We build and sell spraying equipment to small farms. Growers with terraced and wet plots want a folding eight-rotor crop-spraying drone that one person can bring in a small van.

1. Volume is 100 a year. Works cost should stay near 3,500 euros with the battery.
2. It carries 10 kg of liquid and weighs no more than 24 kg at take-off, so 14 kg dry.
3. It uses the battery we stock: 44.4 V, 12 Ah, 230 x 130 x 50 mm, 3.2 kg, leads at one end. It is changed without tools. One charge should give 10 minutes while the tank is sprayed out.
4. It sprays a strip at least 4 m wide from 1.5 m above the crop. A tank can be emptied in one flight, and the flow can be halved for light work.
5. Ready to fly, it spans no more than 2.2 m over the rotor tips. Packed, it stands on its own feet within 900 x 900 mm and 700 mm high.
6. One person packs and unpacks it without tools. No arm may drop when it is let go.
7. The tank is filled from the side, packed or open, through a hole of at least 40 mm.
8. It lands at 0.5 m/s with a full tank without damage.
9. It works in drizzle, is hosed down after use and meets crop chemicals every day.
10. Pulling one plug, reached from outside, cuts all power to the motors.
11. The pilot can tell front from back at 50 m.
12. We are a small machining and assembly shop. We can pay for six dedicated moulds or dies at most, and we have no equipment for curing composites.

# The design

**What has to be lifted**

At 24 kg each of the eight rotors lifts 29 N. My tally of pieces comes to about 16 kg dry, not 14, so I size for 26 kg: 26 x 9.81 / 8 = 32 N each. For gusts and climbing I want about one and a half times the weight.

The span limits the propeller. With motors 723 mm from the centre, neighbours are 2 x 723 x sin 22.5° = 553 mm apart. A 533 mm (21 inch) propeller leaves 20 mm between tips and spans 1,979 mm. A 610 mm propeller with the same gap needs a radius of 823 mm and spans 2,256 mm, over the limit.

I expect 32 N at 4,150 rpm. Thrust goes with speed squared, so 5,300 rpm gives 52 N, or 1.6 times the weight. At 42 V it falls to about 47 N and 1.5 times. Torque is 1.25 N m at full throttle and 0.77 N m in hover. A 60 x 10 mm outrunner rated at 1.0 N m, with a 1.3 N m peak, drives the propeller directly. That peak is only 4% above full throttle, so torque and winding heat must be measured on a stand before release. Ideal hover power is 32^1.5 / √(2 x 1.2 x 0.223) = 247 W a rotor. At 66% overall efficiency, eight take 3.0 kW, or 68 A.

**Eight arms in 900 mm**

Arms that fold sideways lose at once. A 465 mm arm laid at right angles to its hinge radius of 258 mm puts the motor 532 mm from the centre, so the packed machine is over 1 m wide. Folded further in, it runs into the next arm's hinge, 197 mm away. Plug-in arms pack small, but put eight power joints in the spray.

So the arms hang down. At 82 degrees the machine packs into about 780 x 780 mm, and the motors clear the ground by about 20 mm. The propellers must fold too: hanging motors are about 300 mm apart, and a rigid blade pointing down would reach the ground. Each blade turns on an 8 mm peg and folds back along the arm, where a foam keeper holds its tip.

**A hinge that flight pushes shut**

Each arm turns in a milled fork between two plates 48 mm apart. I put the pin 21 mm below the tube's axis. Thrust then presses the top of the socket's root against the fork's bridge, about 37 mm above the pin: 52 x 465 / 37 = 650 N. With the pin on the axis, the lever is 16 mm and the force 1,500 N. The latch only stops the arm from drooping, so a hook turned by a knob is enough: a 5 g landing pulls it with 5 x 2.6 / 0.042 = 310 N, about 80 MPa in its 3 mm arm and a third of the alloy's yield. A ball plunger clicks into it when locked.

The arm weighs on its hinge with about 2.6 N m. Three disc springs press the cheeks with 1,600 N on two rings of brake lining, glued to the socket. At a friction of 0.35 and a mean radius of 4.7 mm, the rings drag with 2 x 0.35 x 1,600 x 0.0047 = 5.3 N m, so the arm should stay where it is let go. Raising it takes 17 N at the motor. Flanged bushes would save the rings, but they hold a solid lubricant and may slip at a friction of 0.1, which leaves 1.5 N m and lets the arm drop.

The tube is 30 x 1 mm aluminium. At the socket's mouth it sees 52 x 403 = 21 N m, which is 35 MPa on the skimmed section. A carbon tube of that size weighs 54 g instead of 95 g, so eight save only 0.3 kg at several times the price. The cost aim decides for aluminium here, though the take-off mass may yet ask for carbon.

**Plates, tank and feet**

At full thrust each fork pulls the lower plate and pushes the deck with 52 x 515 / 50.8 = 530 N. Phenolic laminate, 2.5 mm above and 3 mm below, is cheap, routes cleanly and needs no curing here. Aluminium plates of the same thickness add about 1.2 kg. Twelve posts tie the plates; four stand well inboard to hold the deck against buckling.

The tank sits centrally in the undercarriage, under the body, with its sump in the middle, so draining hardly shifts the balance sideways. The battery lies on a tray between body and tank. On top of the deck it would stand in the rain. It slides in from behind between four posts and against two more, and two straps hold it.

The filler stands 302 mm to the left, beyond the deck's edge and between two arms, with a 48 mm bore. The undercarriage is welded aluminium tube, 18 x 2 mm for hoops and skids and 14 x 2 mm for crossbars, with foam on the skids. The skids are 604 mm apart and 590 mm long.

**Spray without a boom**

A rigid boom as wide as the outer nozzles, 1.22 m, would not pack into 900 mm. I hang a 110-degree fan nozzle with a shut-off under each of the four forward motor mounts. From 1.5 m the geometry gives 1.22 + 2 x 1.5 x tan 55° = 5.5 m. A tip passes 0.23 to 0.39 L/min at 1 to 3 bar; four pass up to about 1.6 L/min. A bought 12 V diaphragm pump gives 2 L/min. The hoses have slack at the hinges.

**Making a hundred**

The moulds go where shape demands them: two blade hands and the latch knob in filled nylon, and the rotationally moulded polyethylene tank. A steel-rule die cuts the keepers. That is five of the six tools. Forks, sockets, mounts and hubs are milled from 6061, with inside corners that suit ordinary cutters; posts, necks and caps are turned; flat covers are laser cut. At 5,400 rpm a blade pulls 1,050 N, which is 13 MPa across its 22 x 6 mm eye with an 8.2 mm hole and about 15 MPa in the flatter shank beside it. These are averages and don't yet show that nylon holds: the peak at the hole's edge, bending under thrust and fatigue in warm, wet nylon must be worked out, and blades spun above top speed, before anyone flies them. Sockets, mounts and knobs of the two nose arms are red.

**Wires and water**

The battery lead passes an in-line connector and then a plug on the deck; pulling that plug cuts every motor. One board feeds eight arm outlets under a printed hood, each through a soldered 30 A fuse. That is well above an arm's peak of 18 A, and no more than its plugs are rated for. Two power wires and a signal lead run through each fork and tube to a 40 A controller in the motor mount. A packed arm is open at its root, so water can run down the tube. It leaves through two 4 mm holes at the lowest end of the controller's cover.

**Assembly and service**

The undercarriage is welded and sleeved first, then takes pump and tank. Forks, posts, tray and board go on the lower plate, which is clamped to the hoops. Arms are pinned and plugged in, then come hood, hooks, deck and knobs, and last the battery and propellers. A motor or propeller is changed at the arm's end. Removing an arm means lifting the deck and the hood: 40 screws, and eight knobs with a screw each. I accept that for a closed body.

**Check against the brief**

1. Cost: not costed, so 3,500 euros isn't shown; pieces, hours and battery must be priced for a hundred a year. Aluminium tubes, phenolic plates and five special tools serve it, but the weight to be saved under 2 will raise it.
2. Payload: to be tested. The tank holds 10 kg, and I expect 8 x 52 = 416 N of thrust against 255 N of weight. Take-off mass: missed, about 26 kg by estimate. Forks, sockets and undercarriage are the first places to save. Two kilograms must come out, and carbon arm tubes give only 0.3 of them; the rest has to come from those three, plates, motor mounts and tank, at a higher price. A new tally must show that it does, and that hinges and welds still bear their loads.
3. Battery: fits, with 132 mm between the posts for its 130 and 53 mm under the hoop for its 50, and changes without tools. Ten minutes: to be tested. The pack's 533 Wh lasts 10.7 minutes in full-tank hover if run flat, 8.5 with a fifth kept; an emptying tank lengthens that.
4. Width: 5.5 m by geometry, to be tested in the rotors' wash. Emptying: 6.3 minutes if the pump holds 3 bar with four nozzles open, to be tested. Halving: by shutting two nozzles, if the pressure stays the same; to be tested with it.
5. Size: met. Span 1,979 mm, of 2,200 allowed; packed about 780 x 780 x 633 mm, within 900 x 900 x 700, standing on its skids.
6. Packing by hand: no tools needed. The hinge's drag, 5.3 against 2.6 N m, is set at each nut. It holds the arm down to a friction of 0.17; to be measured wet. The keepers are loose pieces and must come off before starting, because they stand inside the propellers' circle. So each hangs from the nearer crossbar on a cord tied round its stem: 150 mm for the four side arms, knotted beside the leg, and 220 mm for the other four, knotted beside the tank's holder. Taking a keeper off needs 120 and 190 mm; raising an arm with its keeper on would need 300 mm or more. A hanging keeper reaches no propeller.
7. Filling: met, 48 mm against 40, from the side; the neck stands free between two arms, packed or open.
8. Landing: to be tested. I estimate about 5 g at 0.5 m/s, and weld yield at 6.5 g. It will not survive a drop.
9. Rain, washing and chemicals: to be tested; the open arm roots are the weak spot. Each needs a seal round its wires, which isn't in the model yet, and the plastics and rubbers must be checked against the growers' chemicals.
10. One plug: met. Each arm has its own 30 A fuse, because the pack's 200 A fuse may let an arm's wires burn. A blown fuse stops one rotor; flight on seven rotors has to be tested.
11. Red nose: to be tested at 50 m.
12. Tools: met, five, and no curing.

The model that follows doesn't show the keepers' cords or the seals at the arms' roots, and it still weighs the two kilograms too much. The cords must be on before anyone flies it, and the seals must be in and the weight down before it is sold.

design.py (build123d, millimetres) builds the pieces and their assembly, and ends with product, the parts list, where each made piece names the folder of its shop programs. Its other words: bodies: what moves as one, the first standing still; joins: how the copies of a body hold; joints: a tree, each at 0 in the pose drawn; stops: copies that meet at the end of a range; followers: pushed along until they touch; cables: drawn only; order: each copy with the way it comes from, and how far; show: about six seconds of the product at work; carries: the load of its use; yearly: how many are made in a year; spec: the ratings, loads, sizes and flows of such a product; drives: what moves each axis; tools: tool points with their payload; balances: it walks, flies, swims or balances. Part 1 of 3:

FILE: design.py
"""Folding eight-rotor crop sprayer for 10 kg of liquid, packed for transport. The nose, with the two red arms, is -y."""
import functools
import math

from build123d import *


UP = (Align.CENTER, Align.CENTER, Align.MIN)
DOWN = (Align.CENTER, Align.CENTER, Align.MAX)
SIDES = (1, -1)


def sin(degrees):
    return math.sin(math.radians(degrees))


def cos(degrees):
    return math.cos(math.radians(degrees))


def tan(degrees):
    return math.tan(math.radians(degrees))


def turned(x, y, degrees):
    return x * cos(degrees) - y * sin(degrees), x * sin(degrees) + y * cos(degrees)


def four(x, y):
    return [(x, y), (-x, y), (-x, -y), (x, -y)]


# Threads and fits
PITCH = {3: 0.5, 4: 0.7, 5: 0.8, 6: 1}
CLEAR = {3: 3.4, 4: 4.5}
BLIND = {3: (7.5, 9.5), 4: (10, 12.5)}  # depth of the thread, and of the hole
INNER_R = 3.2  # left by a 6 mm cutter
LEAD_IN = 0.5
PLAY = 0.05  # off the shaft, where it turns or slips in
BOND = 0.1  # on the diameter of a glued seat
WAVE_GAP = 0.6  # a wave washer's working height
# Every screw without a lock nut is set with medium threadlocker.

DECK_Z, DECK_FLATS, DECK_T = 560, 460, 2.5
CORE_GAP = 48
LOWER_T = 3
HINGE_Z = DECK_Z - DECK_T - CORE_GAP  # top of the lower plate, and the hinge pins
UNDER_Z = HINGE_Z - LOWER_T
STATIONS = [247.5 + 45 * k for k in range(8)]  # the first two are the red nose arms
NOSE_ARMS = 2
SPRAY_ARMS = (0, 1, 2, 7)
POST_D, POST_R = 8, 214
INNER_POST_R = 135  # with these four the deck buckles at 2.4 times full thrust
POSTS = [turned(POST_R, 0, 45 * k) for k in range(8)] + [turned(INNER_POST_R, 0, 45 + 90 * k) for k in range(4)]
NOTCH_W, NOTCH_R = 28, 235  # in the deck's corners, for the sockets' lips
LOWER_CORNER_R = 237
STRAP_W, STRAP_T = 22, 1.5
SLOT_L, SLOT_W, SLOT_PITCH, SLOT_ROWS = 30, 4, 88, (65, -38)
STRAP_ARCH = 72
GROMMET_HOLE, GROMMET_BORE, GROMMET_OD, GROMMET_LIP, GROMMET_GROOVE, GROMMET_SEAT = 12, 8, 16, 2, 2, 18
DECK_GROMMET, LOWER_GROMMET = (18, -120), (-30, -140)  # both outside the board's hood
LAMP_AT, LAMP = (-78, -92), (28, 22, 7)
LAMP_HOLE = 6
MAIN_AT, MAIN, MAIN_SCREWS, MAIN_POLE = (48, 133), (28, 14), 38, 7  # two-pole battery connector with 8 mm contacts
AUX_AT, XT60, XT60_SCREWS = (-1, 133), (16, 8), 25  # Amass XT60E panel socket
PANEL_FLANGE, PANEL_RISE, PANEL_DROP, PANEL_PLAY = 4, 3, 16, 0.5
SHORT_POST = 42  # both sockets stand on the lower plate, so that the deck lifts off over them
PANEL_Z = HINGE_Z + SHORT_POST
PLUG_GRIP = 0.04

# Hinge fork; x runs outward from the hinge pin, z up from it
HINGE_R, FOLD = 258, 82
DROP = 21  # from the tube's axis down to the hinge pin
PIN_D, PIN_HEAD, PIN_HEAD_H, PIN_THREAD, PIN_THREAD_L, PIN_SLOT = 6, 10, 3, 5, 8.5, 1.5
BUSH_OD, BUSH_L = 8, 5
LINING_BORE, LINING_OD, LINING_T = 6.2, 12, 1  # rings of brake lining between the socket and the fork's cheeks
SOCKET_W, ROOT = 38, 28  # the socket's root face lies ROOT inboard of the pin
FORK_IN, FORK_OUT, FORK_BACK = SOCKET_W / 2 + LINING_T + PLAY, 26, -72
FORK_BOSS, FORK_KNEE, FORK_TOE = 8.5, 16, -15
FORK_WINDOW, FORK_WINDOW_AT = (25, 27, 6), (-49.5, 20)
BRIDGE_Z, BRIDGE_T, BRIDGE_BACK = 40, 6, -62
FORK_FEET = [(x, s * 23) for x in (-67, -32.5) for s in SIDES]
FORK_TOPS = [p for p in FORK_FEET if p[0] < BRIDGE_BACK or p[1] < 0]  # the hook swings over the fourth
EAR_R, EAR_T = 7, 5
STOP_D, STOP_L, STOP_PRESS, STOP_SLIP, STOP_BOSS, STOP_REACH = 6, 50, 0.02, 0.03, 6.5, 25  # tight in one cheek only, so that the cheeks can close
STOP_AT = turned(STOP_REACH, -EAR_R - STOP_D / 2, -FOLD)  # the folded socket lies on this pin, which bears 100 N at the motor
# Three nested disc springs under the pin's head press the cheeks on the linings with 1,600 N. They drag with 5.3 N m and the arm weighs 2.6, so it stays where it is let go.
DISC_OD, DISC_BORE, DISC_T, DISC_CONE, DISCS = 12.5, 6.2, 0.7, 0.1, 3  # DIN 2093 A; the cone is 0.3 high when free
DISC_STACK = DISCS * DISC_T + DISC_CONE

# Latch
LATCH_X, LATCH_SWING = -50, 100
LATCH_OPEN = (56, 67, 82, 95, 100, 67, 78, 58)  # each knob's angle from locked
HOOK_HUB, HOOK_W, HOOK_T, HOOK_IN, HOOK_OUT = 19, 14, 3, 27, 31
JOURNAL_D, JOURNAL_L = 8, 6
STEM_D, STEM_HOLE, STEM_FLATS, STEM_GRIP = 9, 9.6, 7, 6.5
LATCH_PLAY = 0.1  # between hook and lip; the hinge's drag keeps the arm from rattling in it
DETENT_R, DIMPLE_D, RAMP, RAMP_L = 16, 2.8, 1, 6  # a ball clicks into the locked hook, and 0.25 N m turns it out again
PLUNGER_D, PLUNGER_L, PLUNGER_BALL, PLUNGER_STROKE, PLUNGER_SLOT, PLUNGER_GAP = 6, 14, 3.5, 1, (1, 1.2), 0.2
DETENT_AT = (LATCH_X + DETENT_R, 0)
KNOB_Z = CORE_GAP - BRIDGE_Z + DECK_T + 2  # clear of the screw heads
KNOB_L, KNOB_W, KNOB_END, KNOB_H, KNOB_SKIRT, KNOB_WALL, DRAFT = 66, 16, 12, 16, 22, 2.2, 1.5
KNOB_FILLET = KNOB_WALL / 2  # in every corner of the wings' hollows

ARM_L = 465
TUBE_D, TUBE_WALL, TUBE_FROM, TUBE_TO = 30, 1, 14, 400
SOCKET_L, SOCKET_BORE, SOCKET_TOP, SOCKET_BELLY = 62, 28, 18.5, -17
LIP_TOP = 23.5
SOCKET_TAPER = [(34, STOP_REACH + 3), (19, 34), (17.5, SOCKET_L)]  # radius, x
SOCKET_HEEL, SOCKET_SLOT_END = -14, -6
BOLT_X, BOLT_L, BOLT_SEAT_D, BOLT_HOLE = 48, 4, 8, 3.1  # a screw's tip keys the tube in the socket, and another in the mount
BOLT_SEAT = TUBE_D / 2 - TUBE_WALL + BOLT_L  # the tips end flush with the bore, clear of the wires

# Motor mount; its origin is where the motor's axis crosses the tube's
MOUNT_W, MOUNT_TOP, MOUNT_BOTTOM, MOUNT_WALL, MOUNT_ROOF, MOUNT_BEVEL = 44, 18, -13, 2, 3, 1.5
MOUNT_BACK = TUBE_TO - ARM_L
COLLAR_D, COLLAR_L = 35, 32
COLLAR_END = MOUNT_BACK - COLLAR_L
KEY_X = MOUNT_BACK - 12  # this screw sets the motor square to the hinge
TUBE_KEYS = (BOLT_X, ARM_L + KEY_X)
TUBE_ENDS = [(TUBE_FROM, SOCKET_L + 1, TUBE_D - BOND), (TUBE_TO, ARM_L + COLLAR_END - 1, TUBE_D - PLAY)]  # skimmed to size: end, shoulder, diameter
CLAMP_W, CLAMP_H, CLAMP_L, CLAMP_WAIST, SLIT, SLIT_L = 54, 12, 12, 36, 1.5, 25
PINCH = [(COLLAR_END + CLAMP_L / 2, s * 23) for s in SIDES]
CORNER = 5.2  # left by the cutter
WIRE_WAY, WIRE_WAY_L, PHASE_X = 20, 12, -45
COVER_T, COVER_BOSS = 1.5, 3.5
COVER_SCREWS = [(MOUNT_BACK + 5, 17), (MOUNT_BACK + 5, -17), (18.5, 0)]
WEEP_D, WEEPS = 4, [(16, s * 7) for s in SIDES]  # rain and wash water that run down a folded arm leave here, below the motor's bearings
ESC, ESC_X = (58, 26, 12), -20
PHASE, PHASE_L, PHASE_AT, PHASE_POLE = (10, 5), 6, (-4, 5), 2.6  # three-pole plug on the speed controller's back

# Motor: outrunner with a 60 x 10 stator
MOTOR_D, BASE_D, BASE_T = 68, 60, 4
MOTOR_SCREWS = [turned(16, 0, 45 + 90 * k) for k in range(4)]
PILOT_D, PILOT_H, CLIP_WAY = 19, 1, 13
PILOT_RELIEF = 0.3  # under the pilot, so that the base bears on its flange alone
REGISTER_DEPTH = PILOT_H + PILOT_RELIEF
BASE_VENT = (21, 9, 44)  # radius, width, degrees
BOSS_D, SHOULDER_D, BOSS_TOP = 20, 23, 23.5
BEARING = (6, 15, 5)  # 696
BEARING_TOP = 22
SPACER_L, SPACER_BORE = BEARING_TOP + PILOT_H - 2 * BEARING[2], 13
STATOR_D, STACK_Z, STACK_H, SLOTS, COIL_OVER = 60, 12, 10, 24, 3
AIR_GAP, MAGNET_T, MAGNETS, RING_BORE, RING_Z = 0.4, 2.1, 28, 65, 10
BELL_Z, BELL_UNDER, BELL_TOP, BELL_SPIGOT, BELL_RIM = 24, 26.5, 29, 1.5, 62
NOSE_D, SEAT_D, SEAT_Z = 8.4, 26, 32.5
BELL_VENT, BELL_VENTS = (22, 12, 12), 6
SHAFT_HEAD, SHAFT_HEAD_H, SHAFT_PRESS, SHAFT_END = 9, 2, 0.03, -4
CLIP_D, CLIP_OD, CLIP_T, SHIM_T, SHIM_OD = 5, 11, 0.7, 0.5, 8.5
CLIP_Z = -PILOT_H - SHIM_T - CLIP_T

# It lifts 32 N at 4,150 rpm, which hovers a full tank, and 52 N at 5,300 rpm and 1.25 N m, which is full throttle on 44.4 V.
# Each bell is balanced with its magnet ring, and its blades are paired by weight within 0.05 g.
PROP_D, PROP_PITCH, PIVOT, CAMBER = 533, 178, 21, 0.045
HUB_SCREWS = [(0, s * 9) for s in SIDES]
EYE_D, EYE_T, EYE_HOLE, PEG_D, PIVOT_HOLE, TOE_IN = 22, 6, 8.2, 8, 4.2, 1  # a blade pulls 1,050 N at top speed: 13 MPa across its eye
YOKE_T, WASHER_T, PLATE_T = 4.5, 0.5, 2
HUB_H = YOKE_T + WAVE_GAP + WASHER_T + EYE_T  # the blades lift against the plate
SHANK, BLOCK_L, BLOCK_CORNER = 21.8, 30, 1.5
BLOCK_W = 2 * (PIVOT + BLOCK_CORNER - (SHANK / 2 + BLOCK_CORNER + PLAY + (BLOCK_L / 2 - BLOCK_CORNER) * sin(TOE_IN)) / cos(TOE_IN))  # stops the folded blades
EDGE_LAND = 0.8
BLADE = [  # from the pivot, chord, thickness, share of the pitch angle
    (5, 18, 4.4, 0), (11, SHANK, 4.4, 0), (17, SHANK, 4.4, 0), (26, 24, 4.4, 0.25), (37, 30, 4.2, 0.6), (50, 38, 4, 0.9), (65, 44, 3.7, 1), (82, 46, 3.4, 1),
    (105, 45, 3.1, 1), (135, 41, 2.7, 1), (165, 35, 2.3, 1), (195, 29, 2, 1), (220, 23, 1.7, 1), (237, 17, 1.5, 1), (PROP_D / 2 - PIVOT, 10, 1.2, 1)]
AEROFOIL = [(0, 0), (0.08, 0.62), (0.3, 1), (0.55, 0.9), (0.8, 0.5), (1, 0)]  # along the chord, share of the thickness

# Foam keeper, which holds the folded blades' tips over the tube. It slides clear of them, and then pulls off the tube
KEEPER_X, KEEPER_T, KEEPER_SLIDE = 236, 8, 70
KEEPER_BORE, KEEPER_WALL, KEEPER_MOUTH, KEEPER_FLARE, KEEPER_STEM = TUBE_D - 0.5, 9, 24, 15, 20
KEEPER_BAR, KEEPER_SLOT, KEEPER_PITCH = (78, 25), (26, 8), 34.5
KEEPER_Z = MOUNT_TOP + SEAT_Z + HUB_H - EYE_T / 2

# Undercarriage: welded aluminium tube. With a full tank its welds bear 6.5 g; the autopilot's touchdown at 0.5 m/s gives about 5
GEAR_D, GEAR_WALL, BAR_D, BAR_WALL = 18, 2, 14, 2
WELD_VENT = 3  # under the middle of each closed tube
FOAM_D, FOAM_WALL, FOAM_L = 30, 6, 115
FOAM_SLIT = 2
SKID_X, SKID_L, SKID_Z = 302, 590, FOAM_D / 2
SADDLE_X, SADDLE_W, SADDLE_WALL, SADDLE_EDGE, SADDLE_BEVEL, SADDLE_GAP = 125, 14, 4, 4.5, 1.5, 0.8  # split clamps
GEAR_SEAT, BAR_SEAT = GEAR_D / 2 + SADDLE_WALL, BAR_D / 2 + SADDLE_WALL
HOOP_Y, HOOP_Z, HOOP_BEND, LEG_LEAN, LEG_SHORT = 160, UNDER_Z - GEAR_SEAT, 45, 8, 4
BAR_Z, BAR_SHORT = 360, 5
SADDLE_SCREW = GEAR_D / 2 + 5
CLIP_SCREW = BAR_D / 2 + 6
GEAR_SADDLES = four(SADDLE_X, HOOP_Y)

# Tank for 10 litres, of UV-stabilised polyethylene
TANK_X, TANK_Y, TANK_TOP, TANK_KNEE, TANK_SUMP = 185, 138, 426, 340, 250
TANK_WALL, TANK_ROUND, TANK_BLEND, TANK_CORNER, TANK_CROWN, SUMP_W = 3, 18, 8, 34, 3, 80
FILLER_X, BULB_Z, BULB_D, DUCT_D, DUCT_FROM = 302, 424, 70, 62, (135, 376)
NECK_D, NECK_PITCH, NECK_TOP = 60, 3, 476
OUTLET_D, OUTLET_PITCH, OUTLET_Z = 40, 2, 214
NECK_L, NECK_WALL, NECK_THREAD, NECK_SPIGOT = 26, 6, 15, 4  # both necks are spin-welded to the tank
CAP_D, CAP_DEPTH, CAP_T, CAP_FLUTES, FLUTE_D, FLUTE_DEPTH = 68, 15, 3, 16, 8, 1
VALVE_D, VALVE_STEM, CAP_VENT, CAP_VENTS = 12, 3, 2, [(s * 3.8, 0) for s in SIDES]  # lets air in and no liquid out
CAP_BEVEL, RELIEF = 1.5, {NECK_PITCH: 5, OUTLET_PITCH: 3.15}
GASKET_T, GASKET_SET, GASKET_W = 2, 1.7, 4  # as cut, and as squeezed
DRAIN_D, DRAIN_DEPTH, DRAIN_T = 68, 14, 9
SCALLOPS, SCALLOP_D, SCALLOP_DEPTH = 6, 28, 9  # a grip for a wet hand
PORT_D, PORT_PITCH = 13.16, 1.337  # G1/4
STRAINER_D = OUTLET_D - 2 * GASKET_W - 0.5  # its flange lies inside the gasket, and sets the squeeze
HOLDER_X, HOLDER_H, HOLDER_REACH, POCKET_DEPTH, POCKET_LIP = 95, 8, 16, 18, 6
POCKET_H = HOLDER_H + 0.6
HOLDERS = four(HOLDER_X, HOOP_Y)

# Pump plate, behind the front crossbar
PUMP_X, PLATE_W, PLATE_L, PUMP_PLATE_T = 28, 84, 132, 2
PUMP_Y = -HOOP_Y + BAR_SEAT  # its front face
PUMP_SADDLES = [s * 33 for s in SIDES]
PUMP_HEAD, PUMP_HEAD_Z, PUMP_MOTOR, PUMP_MOTOR_L, PUMP_STAND = (54, 46, 40), -38, 46, 64, 30  # from the crossbar's axis
PUMP_SCREWS = [(s * 31, z) for s in SIDES for z in (-27, -80)]
MANIFOLD_Z, MANIFOLD, METER_Z, METER = -55, (36, 16, 42), -104, (36, 22, 30)
REAR_SCREWS = [(s * 11, z) for s in SIDES for z in (MANIFOLD_Z, METER_Z)]
SUCTION, DELIVERY = 10, 8  # hoses
NOZZLE_INLET_Z = -14

# Battery, on a tray under the body
PACK = (130, 230, 50)  # it slides in from behind, under the hoop, and both straps close on its rear face
TRAY, TRAY_T, TRAY_DROP = (154, 254), 2, 75
TRAY_Z = UNDER_Z - TRAY_DROP
TRAY_POSTS = four((PACK[0] + POST_D) / 2 + 1, 95) + [(s * 54, -(PACK[1] + POST_D) / 2) for s in SIDES]  # four guide the pack, and two stop it
PACK_STRAPS, PACK_LEADS = [s * 30 for s in SIDES], 53
TRAY_WINDOW = (50, 110, 12)

# Electronics between the plates
BOARD_FLATS, BOARD_T, STANDOFF_L, BOARD_HOLE = 180, 2, 8, 3.2
BOARD_Z = HINGE_Z + STANDOFF_L
BOARD_SCREWS = [turned(82, 0, 90 * k) for k in range(4)]
OUTPUT_R, OUTPUT_L, PLUG_L, POLE = 76, 14, 16, 3.6  # Amass XT60PW, poles 7.2 apart
POLE_R, POLE_HOLE, INLET_HOLE = OUTPUT_R - 2, 2.7, 4.4
INLET_PADS = [(s * 7, 56) for s in SIDES]  # plus, minus
PUMP_TERMINAL, AUX_TERMINAL, SENSE_HEADER = (0, -66), (-62, 0), (46, 0)
VH_POLE = 3.96 / 2  # JST VH
FUSE_R, FUSE_D, FUSE_L, FUSE_LIFT, FUSE_LEAD = 66, 6.3, 32, 0.5, 1.2  # one lies across the way to each arm outlet
CONTROLLER, PAD_T = (64, 44, 16), 4
RECEIVER, RECEIVER_AT = (26, 42, 10), (-135, 0)
SIGNAL, SIGNAL_L, SIGNAL_PITCH, SIGNAL_Z = (8, 5), 6, 9, 10  # the plugs round the flight controller
LINE_L, LINE_AT = 12, [(8, -190), (8, -201)]  # the antenna's and the lamp's leads part here, a finger's length from the rim
HOOD_R, HOOD_WALL, HOOD_DRAIN = 110, 1.2, 0.6  # keeps spray and wash water off the board; what runs in under its skirt runs out again
HOOD_POSTS = four(73, 73)
HOOD_NOTCHES = [(a, 13, 24) for a in (*STATIONS, 90, 180, 270)] + [(67.5, 26, 36)]  # for the leads: bearing, width, height over the lower plate

# Antenna mast; x runs along the mast as it lies
MAST_AT, MAST_WAY, MAST_PIVOT = (-31, -93), 130, 14
FOOT_FROM, FOOT_TO, FOOT_W, FOOT_T, FOOT_EAR, FOOT_STOP = -42, 20, 18, 4, 6, 8
FOOT_SCREWS = [(-34, 0), (14, 0)]
KNUCKLE_W, KNUCKLE_H, KNUCKLE_L, ROD_D, ROD_SEAT = 9, 10, 26, 6, 14
MAST_L, DISH_D, DISH_T, DISH_BOSS, DISH_H = 134, 36, 2, 10, 12
ANTENNA_D, ANTENNA_H = 58, 14
MAST_TILT = math.degrees(math.atan2(ANTENNA_D / 2, MAST_L) - math.asin(MAST_PIVOT / math.hypot(ANTENNA_D / 2, MAST_L)))  # the antenna's rim lies on the deck


def leg_x(z):
    return SKID_X - (z - SKID_Z) * tan(LEG_LEAN)


def facing(origin, direction):
    return Plane(origin=origin, z_dir=direction)


def tapped(d=3):
    """A blind tapped hole at each place in force."""
    CounterBoreHole((d - PITCH[d]) / 2, d / 2, *BLIND[d])


def turning(outline, axis=Axis.Z):
    """The section of a turned piece, from its corners (radius, height)."""
    with BuildSketch(Plane.XZ) as section:
        with BuildLine():
            Polyline(*[p if axis == Axis.Z else p[::-1] for p in outline], close=True)
        make_face()
    return section.sketch


# ---------------------------------------------------------------- centre body

def at_stations(points):
    return [turned(HINGE_R + x, y, a) for a in STATIONS for x, y in points]


PANEL_SCREWS = [(x + s * apart / 2, y) for (x, y), apart in ((MAIN_AT, MAIN_SCREWS), (AUX_AT, XT60_SCREWS)) for s in SIDES]
MAST_SCREWS = [tuple(a + b for a, b in zip(MAST_AT, turned(*p, MAST_WAY))) for p in FOOT_SCREWS]
SADDLE_SCREWS = [(x, y + s * SADDLE_SCREW) for x, y in GEAR_SADDLES for s in SIDES]
SHORT_POSTS = HOOD_POSTS + PANEL_SCREWS
LOWER_SCREWS = at_stations(FORK_FEET) + POSTS + SHORT_POSTS
DECK_HOLES = {CLEAR[3]: at_stations(FORK_TOPS) + POSTS + MAST_SCREWS, STEM_HOLE: at_stations([(LATCH_X, 0)]), GROMMET_HOLE: [DECK_GROMMET], LAMP_HOLE: [LAMP_AT]}
LOWER_HOLES = {CLEAR[3]: LOWER_SCREWS + TRAY_POSTS + BOARD_SCREWS, CLEAR[4]: SADDLE_SCREWS, GROMMET_HOLE: [LOWER_GROMMET]}


def make_top_deck():
    with BuildPart() as deck:
        with BuildSketch():
            RegularPolygon(DECK_FLATS / 2, 8, major_radius=False, rotation=22.5)
            with PolarLocations(NOTCH_R + NOTCH_W / 2, 8, start_angle=22.5):
                RectangleRounded(NOTCH_W, NOTCH_W, 3, mode=Mode.SUBTRACT)
            with Locations(*[(k * SLOT_PITCH, y) for k in (-1, 0, 1) for y in SLOT_ROWS]):
                SlotOverall(SLOT_L, SLOT_W, rotation=90, mode=Mode.SUBTRACT)
            for at, (w, h) in ((MAIN_AT, MAIN), (AUX_AT, XT60)):
                with Locations(at):
                    RectangleRounded(w + 2 * PANEL_PLAY, h + 2 * PANEL_PLAY, 2, mode=Mode.SUBTRACT)
        extrude(amount=DECK_T)
        for d, places in DECK_HOLES.items():
            with Locations(*places):
                Hole(d / 2)
        with Locations((*DECK_GROMMET, GROMMET_GROOVE)):  # thinned to the grommet's groove
            Cylinder(GROMMET_SEAT / 2, DECK_T, align=UP, mode=Mode.SUBTRACT)
    return deck.part


def make_lower_plate():
    with BuildPart() as plate:
        with BuildSketch() as outline:
            RegularPolygon(DECK_FLATS / 2, 8, major_radius=False, rotation=22.5)
            RegularPolygon(LOWER_CORNER_R, 8, major_radius=False, mode=Mode.INTERSECT)
            fillet(outline.vertices(), 6)
        extrude(amount=LOWER_T)
        for d, places in LOWER_HOLES.items():
            with Locations(*places):
                Hole(d / 2)
        with Locations((*LOWER_GROMMET, GROMMET_GROOVE)):
            Cylinder(GROMMET_SEAT / 2, LOWER_T, align=UP, mode=Mode.SUBTRACT)
    return plate.part


def post_outline(length):
    r = POST_D / 2
    return [(0, length), (r - LEAD_IN, length), (r, length - LEAD_IN), (r, LEAD_IN), (r - LEAD_IN, 0), (0, 0)]


def post(length):
    with BuildPart() as part:
        revolve(turning(post_outline(length)))
        with Locations(facing((0, 0, length), (0, 0, 1)), facing((0, 0, 0), (0, 0, -1))):
            tapped()
    return part.part


def make_deck_post():
    return post(CORE_GAP)


def make_tray_post():
    return post(TRAY_DROP)


def make_short_post():
    return post(SHORT_POST)


def make_board_hood():
    """Its roof lies on the posts, at z = 0."""
    outer, hem = HOOD_R + HOOD_WALL, HOOD_DRAIN - SHORT_POST
    with BuildPart() as hood:
        revolve(turning([(0, 0), (HOOD_R - HOOD_WALL, 0), (HOOD_R, -HOOD_WALL), (HOOD_R, hem), (outer, hem), (outer, HOOD_WALL - LEAD_IN), (outer - LEAD_IN, HOOD_WALL), (0, HOOD_WALL)]))
        for bearing, width, high in HOOD_NOTCHES:
            with BuildSketch(Plane.YZ.rotated((0, 0, bearing))):
                with Locations((0, -SHORT_POST)):
                    RectangleRounded(width, 2 * high, 3)
            extrude(amount=2 * HOOD_R, mode=Mode.SUBTRACT)
        with Locations(*HOOD_POSTS):
            Hole(CLEAR[3] / 2, 2 * HOOD_WALL)
    return hood.part


def make_battery_tray():
    with BuildPart() as tray:
        with BuildSketch():
            RectangleRounded(*TRAY, 12)
            RectangleRounded(*TRAY_WINDOW, mode=Mode.SUBTRACT)
            with Locations(*four(PACK_STRAPS[0], PACK[1] / 2 + 1)):
                SlotOverall(SLOT_L, SLOT_W, mode=Mode.SUBTRACT)
        extrude(amount=TRAY_T)
        with Locations(*TRAY_POSTS):
            Hole(CLEAR[3] / 2)
    return tray.part


def make_distribution_board():
    with BuildPart() as board:
        with BuildSketch():
            RegularPolygon(BOARD_FLATS / 2, 8, major_radius=False)
        extrude(amount=BOARD_T)
        with Locations(*BOARD_SCREWS):
            Hole(BOARD_HOLE / 2)
        with Locations(*INLET_PADS):
            Hole(INLET_HOLE / 2)
        with Locations(*[turned(POLE_R, s * POLE, a) for a in STATIONS for s in SIDES]):
            Hole(POLE_HOLE / 2)
    return board.part


# ---------------------------------------------------------------- hinge and latch

def make_hinge_fork():
    with BuildPart() as fork:
        with BuildSketch(Plane.XZ) as side:
            with BuildLine():
                Polyline((FORK_BACK, 0), (FORK_TOE, 0), *[(STOP_AT[0] - s * STOP_BOSS, STOP_AT[1] - STOP_BOSS) for s in SIDES], (FORK_BOSS, -FORK_BOSS),
                         (FORK_BOSS, FORK_BOSS), (-ROOT, FORK_KNEE), (-ROOT, CORE_GAP), (FORK_BACK, CORE_GAP), close=True)
            make_face()
            fillet([v for v in side.vertices() if v.X > FORK_BACK and v.Y < CORE_GAP], STOP_BOSS)
            with Locations(FORK_WINDOW_AT):
                RectangleRounded(*FORK_WINDOW, mode=Mode.SUBTRACT)
        extrude(amount=FORK_OUT, both=True)
        with Locations((0, 0, BRIDGE_Z - BRIDGE_T)):  # the way for socket and wires, under the bridge
            Box(4 * -FORK_BACK, 2 * FORK_IN, 2 * CORE_GAP, align=DOWN, mode=Mode.SUBTRACT)
        with BuildSketch():
            with Locations((BRIDGE_BACK, 0)):
                RectangleRounded(-FORK_BACK, 2 * FORK_IN, INNER_R, align=(Align.MAX, Align.CENTER))
        extrude(amount=CORE_GAP, mode=Mode.SUBTRACT)
        with BuildSketch(Plane.XY.offset(BRIDGE_Z)) as room:  # the hook's room, with a stop at each end of its swing
            flank = [(LATCH_X - HOOK_W / 2 / sin(LATCH_SWING) + y / tan(LATCH_SWING), y) for y in (2 * FORK_OUT, FORK_IN)]
            block = LATCH_X + HOOK_HUB / 2 + 3
            with BuildLine():
                Polyline(*flank, (2 * FORK_BACK, FORK_IN), (2 * FORK_BACK, -FORK_IN), (block, -FORK_IN), (block, -HOOK_W / 2), (0, -HOOK_W / 2), (0, 2 * FORK_OUT), close=True)
            make_face()
            fillet([v for v in room.vertices() if abs(v.X - block) < 0.01 and v.Y < -HOOK_W], INNER_R)
        extrude(amount=CORE_GAP, mode=Mode.SUBTRACT)
        with Locations((LATCH_X, 0, BRIDGE_Z)):
            Hole(JOURNAL_D / 2)
        with Locations((*DETENT_AT, BRIDGE_Z)):
            Hole(PLUNGER_D / 2, BRIDGE_T)
        for (x, z), d in (((0, 0), PIN_D), (STOP_AT, STOP_D - STOP_PRESS)):
            with Locations(facing((x, 0, z), (0, 1, 0))):
                Hole(d / 2)
        with Locations(facing((STOP_AT[0], 0, STOP_AT[1]), (0, -1, 0))):
            Cylinder((STOP_D + STOP_SLIP) / 2, FORK_OUT, align=UP, mode=Mode.SUBTRACT)
        with Locations(*[facing((x, y, CORE_GAP), (0, 0, 1)) for x, y in FORK_TOPS], *[facing((x, y, 0), (0, 0, -1)) for x, y in FORK_FEET]):
            tapped()
    return fork.part


PIN_GRIP = 2 * FORK_OUT + DISC_STACK - 0.5  # the lock nut is run up until a level arm stays up with 0.6 kg hung from its motor
PIN_END, PIN_R = -PIN_GRIP - PIN_THREAD_L, (PIN_D - PLAY) / 2
PIN_RELIEF_D, PIN_RELIEF_W = 3.9, 1.6
PIN_TIP = [(PIN_THREAD / 2 - LEAD_IN, PIN_END), (PIN_THREAD / 2, PIN_END + LEAD_IN), (PIN_THREAD / 2, -PIN_GRIP)]
PIN_SHANK = [(PIN_THREAD / 2, -PIN_GRIP), (PIN_R, -PIN_GRIP + PIN_R - PIN_THREAD / 2), (PIN_R, 0), (PIN_HEAD / 2, 0)]


def make_hinge_pin():
    with BuildPart() as pin:
        revolve(turning([(0, PIN_END), *PIN_TIP[:-1], *PIN_SHANK, (PIN_HEAD / 2, PIN_HEAD_H - LEAD_IN), (PIN_HEAD / 2 - LEAD_IN, PIN_HEAD_H), (0, PIN_HEAD_H)]))
        extrude(ring(Plane.XY.offset(-PIN_GRIP), PIN_D, (PIN_D - PIN_RELIEF_D) / 2), amount=-PIN_RELIEF_W, mode=Mode.SUBTRACT)
        with Locations((0, 0, PIN_HEAD_H)):
            Box(2 * PIN_HEAD, PIN_SLOT, PIN_HEAD_H / 2, align=DOWN, mode=Mode.SUBTRACT)
    return pin.part


def make_latch_hook():
    top = CORE_GAP - BRIDGE_Z
    with BuildPart() as hook:
        with BuildSketch(Plane.XY.offset(WAVE_GAP)) as plan:
            Rectangle(HOOK_OUT, HOOK_W, align=(Align.MIN, Align.CENTER))
            Circle(HOOK_OUT, mode=Mode.INTERSECT)
            Circle(HOOK_HUB / 2)
            fillet([v for v in plan.vertices() if 0 < v.X < HOOK_HUB / 2], CORNER)
        extrude(amount=top - WAVE_GAP)
        with BuildSketch():  # the lip passes under the arm and is drawn in by the rim's lead-in
            Circle(HOOK_IN)
            with BuildLine():
                Polyline((HOOK_HUB, 0), (HOOK_IN - 0.5, -HOOK_W / 4), (HOOK_IN + 1, -HOOK_W), (HOOK_HUB, -HOOK_W), close=True)
            make_face()
            Circle(HOOK_HUB / 2, mode=Mode.SUBTRACT)
        extrude(amount=top - HOOK_T, mode=Mode.SUBTRACT)
        with Locations((DETENT_R, 0, top - HOOK_T)):  # the ball's seat
            Cone(DIMPLE_D / 2, 0, DIMPLE_D / 2, align=UP, mode=Mode.SUBTRACT)
        with BuildSketch(Plane((DETENT_R, -HOOK_W / 2, top - HOOK_T), x_dir=(0, 1, 0), z_dir=(1, 0, 0))):  # the ramp that it climbs first
            Polygon((-1, 0), (RAMP, 0), (-1, RAMP + 1), align=None)
        extrude(amount=RAMP_L / 2, both=True, mode=Mode.SUBTRACT)
        with Locations(*[(DETENT_R + s * RAMP_L / 2, -HOOK_W / 2 - 1, top - HOOK_T) for s in SIDES]):  # where the chamfer mill runs out
            Cone(RAMP + 1, 0, RAMP + 1, align=UP, mode=Mode.SUBTRACT)
        with Locations((0, 0, -JOURNAL_L)):
            Cylinder((JOURNAL_D - PLAY) / 2, JOURNAL_L + WAVE_GAP, align=UP)
        chamfer(hook.faces().sort_by(Axis.Z)[0].edges(), LEAD_IN)
        with Locations((0, 0, top)):
            Cylinder(STEM_D / 2 - 0.1, KNOB_Z + STEM_GRIP - top, align=UP)
        with Locations(*[(s * (STEM_FLATS + STEM_D - 0.2) / 2, 0, KNOB_Z) for s in SIDES]):
            Box(STEM_D, STEM_D, STEM_GRIP, align=UP, mode=Mode.SUBTRACT)
        with Locations((0, 0, KNOB_Z + STEM_GRIP)):
            tapped()
    return hook.part


def wing(inset):
    """The knob's plan, so far inside its outline."""
    reach, r, hub = (KNOB_L - KNOB_END) / 2, KNOB_END / 2 - inset, KNOB_W / 2 - inset
    lean = math.degrees(math.acos((hub - r) / reach))
    with BuildSketch() as plan:
        with BuildLine():
            for a in (0, 180):
                near, far = (hub * cos(lean), hub * sin(lean)), (reach + r * cos(lean), r * sin(lean))
                Line(turned(near[0], -near[1], a), turned(far[0], -far[1], a))
                ThreePointArc(turned(far[0], -far[1], a), turned(reach + r, 0, a), turned(*far, a))
                Line(turned(*far, a), turned(*near, a))
                ThreePointArc(turned(*near, a), turned(0, hub, a), turned(-near[0], near[1], a))
        make_face()
    return plan.sketch


def make_latch_knob():
    with BuildPart() as knob:
        extrude(wing(0), amount=KNOB_H, taper=DRAFT)
        fillet(knob.faces().sort_by(Axis.Z)[-1].edges(), 2)
        Cone(KNOB_SKIRT / 2, KNOB_SKIRT / 2 - 1, KNOB_WALL, align=UP)
        with BuildSketch():  # cored from below
            add(wing(KNOB_WALL))
            Rectangle(STEM_FLATS + 2 * KNOB_WALL, KNOB_W, mode=Mode.SUBTRACT)
        extrude(amount=KNOB_H - KNOB_WALL, taper=DRAFT, mode=Mode.SUBTRACT)
        fillet([e for e in knob.edges(Select.LAST) if e.center().Z > KNOB_WALL], KNOB_FILLET)
        with BuildSketch():
            Circle(STEM_D / 2 + 0.1)
            Rectangle(STEM_FLATS + 0.2, 2 * STEM_D, mode=Mode.INTERSECT)
        extrude(amount=STEM_GRIP, taper=0.6, mode=Mode.SUBTRACT)
        with Locations((0, 0, STEM_GRIP + KNOB_WALL)):
            Cone(STEM_D / 2 - 0.5, STEM_D / 2 - 0.2, KNOB_H - STEM_GRIP - KNOB_WALL, align=UP, mode=Mode.SUBTRACT)
        Hole(CLEAR[3] / 2)
    return knob.part


# ---------------------------------------------------------------- arm

def make_arm_socket():
    arch, sole = LIP_TOP - SOCKET_W / 2, -DROP - EAR_R
    with BuildPart() as socket:
        with BuildSketch(Plane.YZ.offset(-ROOT)):
            with Locations((0, arch)):
                Circle(SOCKET_W / 2)
                Rectangle(SOCKET_W, arch - sole, align=(Align.CENTER, Align.MAX))
        extrude(amount=ROOT + SOCKET_L)
        revolve(turning([(0, -ROOT), (SOCKET_W, -ROOT), (SOCKET_W, SOCKET_TAPER[0][1]), *SOCKET_TAPER, (0, SOCKET_L)], Axis.X), Axis.X, mode=Mode.INTERSECT)
        with BuildSketch(Plane.XY.offset(SOCKET_TOP)):  # leaves the lip, whose back is struck from the latch's axis
            Rectangle(4 * SOCKET_L, 2 * SOCKET_W)
            with Locations((LATCH_X, 0)):
                Circle(HOOK_IN - LATCH_PLAY, mode=Mode.SUBTRACT)
        extrude(amount=SOCKET_W, mode=Mode.SUBTRACT)
        with BuildSketch(Plane.XZ):  # the ears sweep up to the root
            heel = turned(0, -EAR_R, -30)
            with BuildLine():
                ThreePointArc((0, sole), (-EAR_R * sin(15), -DROP - EAR_R * cos(15)), (heel[0], heel[1] - DROP))
                Polyline((heel[0], heel[1] - DROP), (-ROOT, SOCKET_HEEL), (-ROOT, 2 * sole), (0, 2 * sole), (0, sole))
            make_face()
        extrude(amount=SOCKET_W, both=True, mode=Mode.SUBTRACT)
        with Locations((0, 0, SOCKET_BELLY)):
            Box(4 * SOCKET_L, SOCKET_W - 2 * EAR_T, SOCKET_W, align=DOWN, mode=Mode.SUBTRACT)
        with BuildSketch():  # the wires leave the root inward when the arm is folded
            with Locations((SOCKET_SLOT_END, 0)):
                RectangleRounded(2 * ROOT, SOCKET_W - 2 * EAR_T, CORNER, align=(Align.MAX, Align.CENTER))
        extrude(amount=-SOCKET_W, mode=Mode.SUBTRACT)
        seat, bore = TUBE_D / 2, SOCKET_BORE / 2
        revolve(turning([(0, -ROOT), (bore + LEAD_IN, -ROOT), (bore, LEAD_IN - ROOT), (bore, TUBE_FROM), (seat, TUBE_FROM), (seat, SOCKET_L - LEAD_IN), (seat + LEAD_IN, SOCKET_L), (0, SOCKET_L)], Axis.X),
                Axis.X, mode=Mode.SUBTRACT)
        with Locations(facing((0, 0, -DROP), (0, 1, 0))):
            Hole(BUSH_OD / 2)
        with Locations((BOLT_X, 0, BOLT_SEAT)):
            Cylinder(BOLT_SEAT_D / 2, 5, align=UP, mode=Mode.SUBTRACT)
            Hole(3 / 2, BOLT_L)
    return socket.part


def make_arm_tube():
    with BuildPart() as tube:
        with BuildSketch(Plane.YZ.offset(TUBE_FROM)):
            Circle(TUBE_D / 2)
            Circle(TUBE_D / 2 - TUBE_WALL, mode=Mode.SUBTRACT)
        extrude(amount=TUBE_TO - TUBE_FROM)
        for end, shoulder, d in TUBE_ENDS:
            extrude(ring(Plane.YZ.offset(end), d + 2, 1), amount=shoulder - end, mode=Mode.SUBTRACT)
        with Locations(*[(x, 0, TUBE_D / 2) for x in TUBE_KEYS]):
            Hole(BOLT_HOLE / 2, BOLT_L)
    return tube.part


def mount_plan(inset=0):
    with BuildSketch() as plan:
        Circle(MOUNT_W / 2 - inset)
        Rectangle(-MOUNT_BACK - inset, MOUNT_W - 2 * inset, align=(Align.MAX, Align.CENTER))
    return plan.sketch


def make_motor_mount():
    with BuildPart() as mount:
        extrude(Pos(0, 0, MOUNT_BOTTOM) * mount_plan(), amount=MOUNT_TOP - MOUNT_BOTTOM)
        chamfer([e for e in mount.faces().sort_by(Axis.Z)[-1].edges() if e.center().X > MOUNT_BACK + 1], MOUNT_BEVEL)
        with BuildSketch(Plane.YZ.offset(COLLAR_END)) as collar:
            Circle(COLLAR_D / 2)
            RectangleRounded(CLAMP_W, CLAMP_H, 1)
            fillet([v for v in collar.vertices() if abs(abs(v.Y) - CLAMP_H / 2) < 0.01 and abs(v.X) < COLLAR_D / 2], CORNER)
            edge = (BOLT_SEAT_D / 2, BOLT_SEAT)  # a flat rib for the key screw runs out into the round
            foot = turned(COLLAR_D / 2, 0, math.degrees(math.atan2(edge[1], edge[0]) - math.acos(COLLAR_D / 2 / math.hypot(*edge))))
            Polygon(foot, edge, (-edge[0], edge[1]), (-foot[0], foot[1]), align=None)
        extrude(amount=COLLAR_L)
        with BuildSketch():  # the waist behind the clamp's ears
            with Locations(*[(MOUNT_BACK - (COLLAR_L - CLAMP_L) / 2, s * (CLAMP_WAIST + CLAMP_W) / 2) for s in SIDES]):
                RectangleRounded(COLLAR_L - CLAMP_L, CLAMP_W, INNER_R)
        extrude(amount=MOUNT_W, both=True, mode=Mode.SUBTRACT)
        with Locations(*[(MOUNT_BACK, s * (MOUNT_W + CLAMP_W) / 2, 0) for s in SIDES]):
            Box(COLLAR_L / 2, CLAMP_W, MOUNT_W, mode=Mode.SUBTRACT)
        with BuildSketch(Plane.XY.offset(MOUNT_BOTTOM)) as room:  # for the speed controller
            add(mount_plan(MOUNT_WALL))
            with Locations(*[(x - COVER_BOSS, y + math.copysign(COVER_BOSS, y)) for x, y in COVER_SCREWS[:2]]):
                RectangleRounded(4 * COVER_BOSS, 4 * COVER_BOSS, COVER_BOSS, mode=Mode.SUBTRACT)
            with Locations(COVER_SCREWS[2]):
                Circle(COVER_BOSS, mode=Mode.SUBTRACT)
            offset(amount=-CORNER)
            offset(amount=CORNER)
        extrude(amount=MOUNT_TOP - MOUNT_BOTTOM - MOUNT_ROOF, mode=Mode.SUBTRACT)
        seat = TUBE_D / 2
        revolve(turning([(0, COLLAR_END), (seat + LEAD_IN, COLLAR_END), (seat, COLLAR_END + LEAD_IN), (seat, MOUNT_BACK), (WIRE_WAY / 2, MOUNT_BACK),
                         (WIRE_WAY / 2, MOUNT_BACK + WIRE_WAY_L), (0, MOUNT_BACK + WIRE_WAY_L)], Axis.X), Axis.X, mode=Mode.SUBTRACT)
        with Locations((COLLAR_END, 0, 0)):
            Box(2 * SLIT_L, 2 * CLAMP_W, SLIT, mode=Mode.SUBTRACT)
        with Locations(*[(x, y, CLAMP_H / 2) for x, y in PINCH]):
            CounterBoreHole(3 / 2, CLEAR[3] / 2, CLAMP_H / 2, CLAMP_H)
        with Locations((KEY_X, 0, BOLT_SEAT)):
            Hole(3 / 2, BOLT_L)
        with Locations((0, 0, MOUNT_TOP)):
            CounterBoreHole(CLIP_WAY / 2, PILOT_D / 2, REGISTER_DEPTH, MOUNT_ROOF)
            with Locations(*MOTOR_SCREWS):
                Hole(CLEAR[3] / 2, MOUNT_ROOF)
            with Locations((PHASE_X, 0)):
                CounterBoreHole(GROMMET_HOLE / 2, GROMMET_SEAT / 2, MOUNT_ROOF - GROMMET_GROOVE, MOUNT_ROOF)
        with Locations(*[facing((x, y, MOUNT_BOTTOM), (0, 0, -1)) for x, y in COVER_SCREWS]):
            tapped()
    return mount.part


def make_mount_cover():
    """Closes and drains the mount, and cools the speed controller."""
    with BuildPart() as cover:
        extrude(mount_plan(), amount=COVER_T)
        with Locations(*COVER_SCREWS):
            Hole(CLEAR[3] / 2)
        with Locations(*WEEPS):
            Hole(WEEP_D / 2)
    return cover.part


# ---------------------------------------------------------------- motor and propeller

BOSS_R, PILOT_R = (BOSS_D - PLAY) / 2, (PILOT_D - PLAY) / 2
BASE_ABOVE = [(BOSS_R - LEAD_IN, BOSS_TOP), (BOSS_R, BOSS_TOP - LEAD_IN), (BOSS_R, STACK_Z), (SHOULDER_D / 2, STACK_Z), (SHOULDER_D / 2, BASE_T), (BASE_D / 2 - 1, BASE_T), (BASE_D / 2, BASE_T - 1), (BASE_D / 2, 0)]
BASE_BELOW = [(PILOT_R, 0), (PILOT_R, -PILOT_H)]
BASE_BORE = [(BEARING[1] / 2 + 0.3, -PILOT_H), (BEARING[1] / 2, -PILOT_H + 0.3), (BEARING[1] / 2, BEARING_TOP), (CLIP_WAY / 2, BEARING_TOP), (CLIP_WAY / 2, BOSS_TOP)]


def vents(size, count):
    radius, width, span = size
    with BuildSketch() as sketch:
        for k in range(count):
            SlotArc(Edge.make_circle(radius, start_angle=360 / count * k - span / 2, end_angle=360 / count * k + span / 2), width)
    return sketch.sketch


def make_motor_base():
    with BuildPart() as base:
        revolve(turning(BASE_ABOVE + BASE_BELOW + BASE_BORE))
        extrude(vents(BASE_VENT, 4), amount=BASE_T, dir=(0, 0, 1), mode=Mode.SUBTRACT)
        with Locations(*MOTOR_SCREWS):
            Hole(3 / 2, BASE_T)
    return base.part


def make_bearing_spacer():
    with BuildPart() as spacer:
        Cylinder((BEARING[1] - 2 * PLAY) / 2, SPACER_L, align=UP)
        Hole(SPACER_BORE / 2)
    return spacer.part


BELL_BLANK = [(0, SEAT_Z), (SEAT_D / 2 - LEAD_IN, SEAT_Z), (SEAT_D / 2, SEAT_Z - LEAD_IN), (SEAT_D / 2, BELL_TOP), (MOTOR_D / 2 - 1.5, BELL_TOP), (MOTOR_D / 2, BELL_TOP - 1.5), (MOTOR_D / 2, BELL_Z),
              ((RING_BORE - PLAY) / 2, BELL_Z), ((RING_BORE - PLAY) / 2, BELL_Z - BELL_SPIGOT), (NOSE_D / 2, BELL_Z - BELL_SPIGOT), (NOSE_D / 2, BEARING_TOP), (0, BEARING_TOP)]


def make_motor_bell():
    with BuildPart() as bell:
        revolve(turning(BELL_BLANK))
        with BuildSketch(Plane.XY.offset(BELL_UNDER)):
            Circle(BELL_RIM / 2)
            Circle(NOSE_D / 2, mode=Mode.SUBTRACT)
        extrude(amount=-BELL_UNDER, mode=Mode.SUBTRACT)
        extrude(vents(BELL_VENT, BELL_VENTS), amount=SEAT_Z, dir=(0, 0, 1), mode=Mode.SUBTRACT)
        Hole((BEARING[0] - SHAFT_PRESS) / 2, 2 * SEAT_Z)
        with Locations(*HUB_SCREWS):
            Hole(3 / 2, 2 * SEAT_Z)
    return bell.part


HEAD_R = (SHAFT_HEAD - PLAY) / 2  # it centres the propeller
SHAFT_OUTLINE = [(0, SHAFT_END), (BEARING[0] / 2 - LEAD_IN, SHAFT_END), (BEARING[0] / 2, SHAFT_END + LEAD_IN), (BEARING[0] / 2, SEAT_Z), (HEAD_R, SEAT_Z),
                 (HEAD_R, SEAT_Z + SHAFT_HEAD_H - LEAD_IN), (HEAD_R - LEAD_IN, SEAT_Z + SHAFT_HEAD_H), (0, SEAT_Z + SHAFT_HEAD_H)]
CLIP_GROOVE = 0.8


def make_motor_shaft():
    with BuildPart() as shaft:
        revolve(turning(SHAFT_OUTLINE))
        with BuildSketch(Plane.XY.offset(CLIP_Z)):  # for a DIN 6799 clip
            Circle(BEARING[0])
            Circle(CLIP_D / 2, mode=Mode.SUBTRACT)
        extrude(amount=CLIP_GROOVE, mode=Mode.SUBTRACT)
    return shaft.part


def hub_plan():
    with BuildSketch() as plan:
        SlotCenterToCenter(2 * PIVOT, EYE_D)
        RectangleRounded(BLOCK_W, BLOCK_L, BLOCK_CORNER)
        fillet([v for v in plan.vertices() if abs(abs(v.Y) - EYE_D / 2) < 0.01 and abs(v.X) < PIVOT - 1], 2.2)
    return plan.sketch


PIVOTS = [(s * PIVOT, 0) for s in SIDES]


def make_propeller_hub():
    with BuildPart() as hub:
        extrude(hub_plan(), amount=YOKE_T)
        with BuildSketch():
            RectangleRounded(BLOCK_W, BLOCK_L, BLOCK_CORNER)
            with Locations(*PIVOTS):
                Circle(PEG_D / 2)
        extrude(amount=HUB_H)
        Hole(SHAFT_HEAD / 2, 2 * HUB_H)
        with Locations(*HUB_SCREWS):
            Hole(CLEAR[3] / 2, 2 * HUB_H)
        with Locations(*PIVOTS):
            Hole(4 / 2, 2 * HUB_H)
    return hub.part


def make_propeller_plate():
    with BuildPart() as plate:
        extrude(hub_plan(), amount=PLATE_T)
        with Locations(*HUB_SCREWS):
            Hole(CLEAR[3] / 2)
        with Locations(*PIVOTS):
            Hole(PIVOT_HOLE / 2)
    return plate.part


def blade_section(x, chord, thickness, share, hand):
    """Points on the back and on the face of one section, from the leading to the trailing edge."""
    slope = share * PROP_PITCH / (2 * math.pi * (PIVOT + x))
    back, face = [], []
    for along, full in AEROFOIL:
        y, half = (0.5 - along) * chord, (EDGE_LAND + full * (thickness - EDGE_LAND)) / 2
        middle = y * slope + 4 * CAMBER * share * chord * along * (1 - along)
        back.append((x, hand * y, middle + half))
        face.append((x, hand * y, middle - half))
    return back, face


def aerofoil_curve(points):
    return Edge.make_spline([Vector(p) for p in points], parameters=[math.sqrt(along) for along, _ in AEROFOIL])


def blade(hand):
    sections = []
    for row in BLADE:
        back, face = blade_section(*row, hand)
        sections.append(Wire([aerofoil_curve(back), Edge.make_line(back[-1], face[-1]), aerofoil_curve(face), Edge.make_line(face[0], back[0])]))
    with BuildPart() as part:
        add(Solid.make_loft(sections, ruled=True))
        Cylinder(EYE_D / 2, EYE_T)
        Hole(EYE_HOLE / 2, EYE_T)
    return part.part


def make_anticlockwise_blade():
    return blade(1)


def make_clockwise_blade():
    return blade(-1)


def make_blade_keeper():
    """The tube runs along z, and the blades' tips lie in the two slots."""
    outer, lip = KEEPER_BORE / 2 + KEEPER_WALL, math.sqrt(KEEPER_BORE ** 2 - KEEPER_MOUTH ** 2) / 2
    with BuildPart() as keeper:
        with BuildSketch() as plan:
            Circle(outer)
            Rectangle(KEEPER_STEM, KEEPER_Z, align=(Align.CENTER, Align.MIN))
            with Locations((0, KEEPER_Z)):
                RectangleRounded(*KEEPER_BAR, 6)
            fillet([v for v in plan.vertices() if abs(abs(v.X) - KEEPER_STEM / 2) < 0.01], 6)
            with Locations(*[(s * KEEPER_PITCH / 2, KEEPER_Z) for s in SIDES]):
                SlotOverall(*KEEPER_SLOT, mode=Mode.SUBTRACT)
            Circle(KEEPER_BORE / 2, mode=Mode.SUBTRACT)
            with Locations((0, -lip)):  # the mouth flares, to lead the tube in
                Trapezoid(KEEPER_MOUTH + 2 * outer * tan(KEEPER_FLARE), outer, 90 - KEEPER_FLARE, align=(Align.CENTER, Align.MAX), mode=Mode.SUBTRACT)
            fillet(plan.vertices().group_by(Axis.Y)[0], 1.5)
        extrude(amount=KEEPER_T)
    return keeper.part


# ---------------------------------------------------------------- undercarriage

def ring(plane, d, wall):
    with BuildSketch(plane) as section:
        Circle(d / 2)
        Circle(d / 2 - wall, mode=Mode.SUBTRACT)
    return section.sketch


HOOP_FOOT = (leg_x(SKID_Z + LEG_SHORT), 0, SKID_Z + LEG_SHORT)
BAR_L = 2 * (leg_x(BAR_Z) - BAR_SHORT)


def make_leg_hoop():
    with BuildPart() as hoop:
        with BuildLine() as path:
            FilletPolyline(HOOP_FOOT, (leg_x(HOOP_Z), 0, HOOP_Z), (-leg_x(HOOP_Z), 0, HOOP_Z), (-HOOP_FOOT[0], 0, HOOP_FOOT[2]), radius=HOOP_BEND)
        sweep(ring(facing(HOOP_FOOT, (-sin(LEG_LEAN), 0, cos(LEG_LEAN))), GEAR_D, GEAR_WALL), path.line)
        with Locations(*[facing((s * SKID_X, 0, SKID_Z), (0, 1, 0)) for s in SIDES]):  # coped to the skids
            Hole(GEAR_D / 2, GEAR_D)
        with Locations((0, 0, HOOP_Z)):
            Cylinder(WELD_VENT / 2, GEAR_D, align=DOWN, mode=Mode.SUBTRACT)
    return hoop.part


def make_crossbar():
    with BuildPart() as bar:
        extrude(ring(Plane.YZ, BAR_D, BAR_WALL), amount=BAR_L / 2, both=True)
        with Locations(*[facing((s * leg_x(BAR_Z), 0, 0), (-s * sin(LEG_LEAN), 0, cos(LEG_LEAN))) for s in SIDES]):  # coped to the legs
            Hole(GEAR_D / 2, GEAR_D)
        Cylinder(WELD_VENT / 2, BAR_D, align=DOWN, mode=Mode.SUBTRACT)
    return bar.part


def make_skid():
    with BuildPart() as skid:
        extrude(ring(Plane.XZ, GEAR_D, GEAR_WALL), amount=SKID_L / 2, both=True)
    return skid.part

def make_foam_sleeve():
    with BuildPart() as sleeve:
        extrude(ring(Plane.XZ, FOAM_D, FOAM_WALL), amount=FOAM_L / 2, both=True)
        Box(FOAM_SLIT, FOAM_L, FOAM_D, align=UP, mode=Mode.SUBTRACT)
    return sleeve.part


def clamp_half(tube, screw, hole):
    """Half of a split clamp, above a tube that lies along x. It stands short of the tube's middle, so that it squeezes."""
    reach, top = screw + SADDLE_EDGE, tube / 2 + SADDLE_WALL
    with BuildPart() as half:
        with BuildSketch(Plane.YZ) as side:
            with Locations((0, top)):
                Rectangle(2 * reach, top - SADDLE_GAP / 2, align=(Align.CENTER, Align.MAX))
            chamfer(side.vertices().group_by(Axis.Y)[-1], SADDLE_BEVEL)
            Circle(tube / 2, mode=Mode.SUBTRACT)
        extrude(amount=SADDLE_W / 2, both=True)
        with Locations(*[(0, s * screw, top) for s in SIDES]):
            Hole(hole / 2, top)
    return half.part


def make_gear_seat():
    return clamp_half(GEAR_D, SADDLE_SCREW, CLEAR[4])


def make_gear_saddle():
    return clamp_half(GEAR_D, SADDLE_SCREW, 4)  # tapped M4


def make_bar_seat():
    return clamp_half(BAR_D, CLIP_SCREW, CLEAR[3])


def make_bar_saddle():
    return clamp_half(BAR_D, CLIP_SCREW, 3)  # tapped M3


HOLDER_TAIL, HOLDER_TIP = CLIP_SCREW + SADDLE_EDGE, HOOP_Y - TANK_Y + HOLDER_REACH


def make_tank_holder():
    """Lies on a crossbar's clamp; its tongue, along +y, carries the tank by a pocket."""
    with BuildPart() as holder:
        with BuildSketch() as plan:
            with Locations((0, -HOLDER_TAIL)):
                Rectangle(SADDLE_W, HOLDER_TAIL + HOLDER_TIP, align=(Align.CENTER, Align.MIN))
            fillet(plan.vertices(), 3)
        extrude(amount=HOLDER_H)
        with Locations(*[(0, s * CLIP_SCREW, 0) for s in SIDES]):
            Hole(CLEAR[3] / 2)
    return holder.part


# ---------------------------------------------------------------- tank and spray

POCKET_Z = BAR_Z + BAR_SEAT + HOLDER_H - POCKET_H / 2


@functools.cache
def tank_body(inset=0, over=0):
    """The tank's skin, so far inside its outer face; both stubs run on by over."""
    side_fall = math.degrees(math.atan2(TANK_KNEE - TANK_SUMP, TANK_X - SUMP_W / 2))
    front_fall = math.degrees(math.atan2(TANK_KNEE - TANK_SUMP, TANK_Y - SUMP_W / 2))
    facets = []
    for y in SIDES:
        facets += [((0, 0, TANK_TOP), (0, y * sin(TANK_CROWN), cos(TANK_CROWN))), ((0, y * TANK_Y, 0), (0, y, 0)),
                   ((0, y * TANK_Y, TANK_KNEE), (0, y * sin(front_fall), -cos(front_fall))), ((0, 0, TANK_SUMP), (0, y * sin(TANK_CROWN), -cos(TANK_CROWN)))]
        for x in SIDES:
            facets += [((x * TANK_X, 0, 0), (x, y * tan(TANK_CROWN), 0)), ((x * (TANK_X - TANK_CORNER), y * TANK_Y, 0), (x, y, 0)),
                       ((x * TANK_X, 0, TANK_KNEE), (x * sin(side_fall), y * tan(TANK_CROWN), -cos(side_fall)))]
    with BuildPart() as body:
        Box(4 * TANK_X, 4 * TANK_Y, 2 * TANK_TOP, align=UP)
        for origin, direction in facets:
            split(bisect_by=facing(origin, direction).offset(-TANK_ROUND), keep=Keep.BOTTOM)
        offset(amount=TANK_ROUND - inset)
        duct = Vector(FILLER_X - DUCT_FROM[0], 0, BULB_Z - DUCT_FROM[1])
        with Locations(facing((DUCT_FROM[0], 0, DUCT_FROM[1]), duct)):
            Cylinder(DUCT_D / 2 - inset, duct.length, align=UP)
        with Locations((FILLER_X, 0, BULB_Z)):
            Sphere(BULB_D / 2 - inset, rotation=(90, 0, 0))
            Cylinder(NECK_D / 2 - inset, NECK_TOP - BULB_Z, align=UP)
        with Locations((FILLER_X, 0, NECK_TOP - NECK_L + over)):
            Cylinder(NECK_D / 2 + 1, NECK_D, align=UP, mode=Mode.SUBTRACT)
        with Locations((0, 0, OUTLET_Z + NECK_L - over)):
            Cylinder(OUTLET_D / 2 - inset, TANK_KNEE - OUTLET_Z, align=UP)
        for d in (DUCT_D, OUTLET_D):  # duct and outlet blend into the body
            pipe = body.faces().filter_by(GeomType.CYLINDER).filter_by(lambda f: abs((f.radius or 0) - d / 2 + inset) < 0.01)
            fillet([e for e in pipe.edges() if e.geom_type != GeomType.LINE and e.center().X < TANK_X + TANK_BLEND and e.center().Z > TANK_SUMP - TANK_BLEND], TANK_BLEND + inset)
        for x, y in four(HOLDER_X, TANK_Y - POCKET_DEPTH - inset):
            with BuildSketch(Plane((x, y, POCKET_Z), x_dir=(1, 0, 0), z_dir=(0, y, 0))):
                SlotCenterToCenter(SADDLE_W, POCKET_H + 2 * inset)
            pocket = extrude(amount=2 * POCKET_DEPTH, mode=Mode.PRIVATE)
            add(pocket.solid().fillet(1.5 + inset, pocket.faces().sort_by(lambda f: abs(f.center().Y))[0].edges()), mode=Mode.SUBTRACT)
        walls = body.faces().filter_by(Plane.XZ).filter_by(lambda f: abs(f.center().Y) > TANK_Y - POCKET_LIP)
        fillet([e for wall in walls for mouth in wall.inner_wires() for e in mouth.edges()], POCKET_LIP - inset)
    return body.part


def make_tank():
    with BuildPart() as tank:
        add(tank_body())
        add(tank_body(TANK_WALL, 1), mode=Mode.SUBTRACT)
    return tank.part


def neck_outline(d):
    """A threaded neck, from its mouth on z = 0 down to the spigot that enters the tank."""
    r, spigot = d / 2, d / 2 - TANK_WALL - 0.1
    return [(r - 1.5, 0), (r, -1.5), (r, -NECK_L), (spigot, -NECK_L), (spigot, -NECK_L - NECK_SPIGOT)]


def neck(d):
    bore = d / 2 - NECK_WALL
    with BuildPart() as part:
        revolve(turning([(bore, 0), *neck_outline(d), (bore, -NECK_L - NECK_SPIGOT)]))
    return part.part


def make_filler_neck():
    return neck(NECK_D)


def make_outlet_neck():
    return neck(OUTLET_D)


def cap_outline(d, thread, pitch, depth, top):
    """A screw cap, open at z = 0, with a relief behind its thread."""
    r, relief = thread / 2, depth - RELIEF[pitch]
    return [(0, depth + top), (d / 2 - CAP_BEVEL, depth + top), (d / 2, depth + top - CAP_BEVEL), (d / 2, 0), (r, 0), (r, relief), (r + 0.3, relief), (r + 0.3, depth), (0, depth)]


def make_filler_cap():
    with BuildPart() as cap:
        revolve(turning(cap_outline(CAP_D, NECK_D, NECK_PITCH, CAP_DEPTH, CAP_T)))
        with PolarLocations(CAP_D / 2 + FLUTE_D / 2 - FLUTE_DEPTH, CAP_FLUTES):
            Hole(FLUTE_D / 2, CAP_D)
        Hole(VALVE_STEM / 2, CAP_D)
        with Locations(*CAP_VENTS):
            Hole(CAP_VENT / 2, CAP_D)
    return cap.part
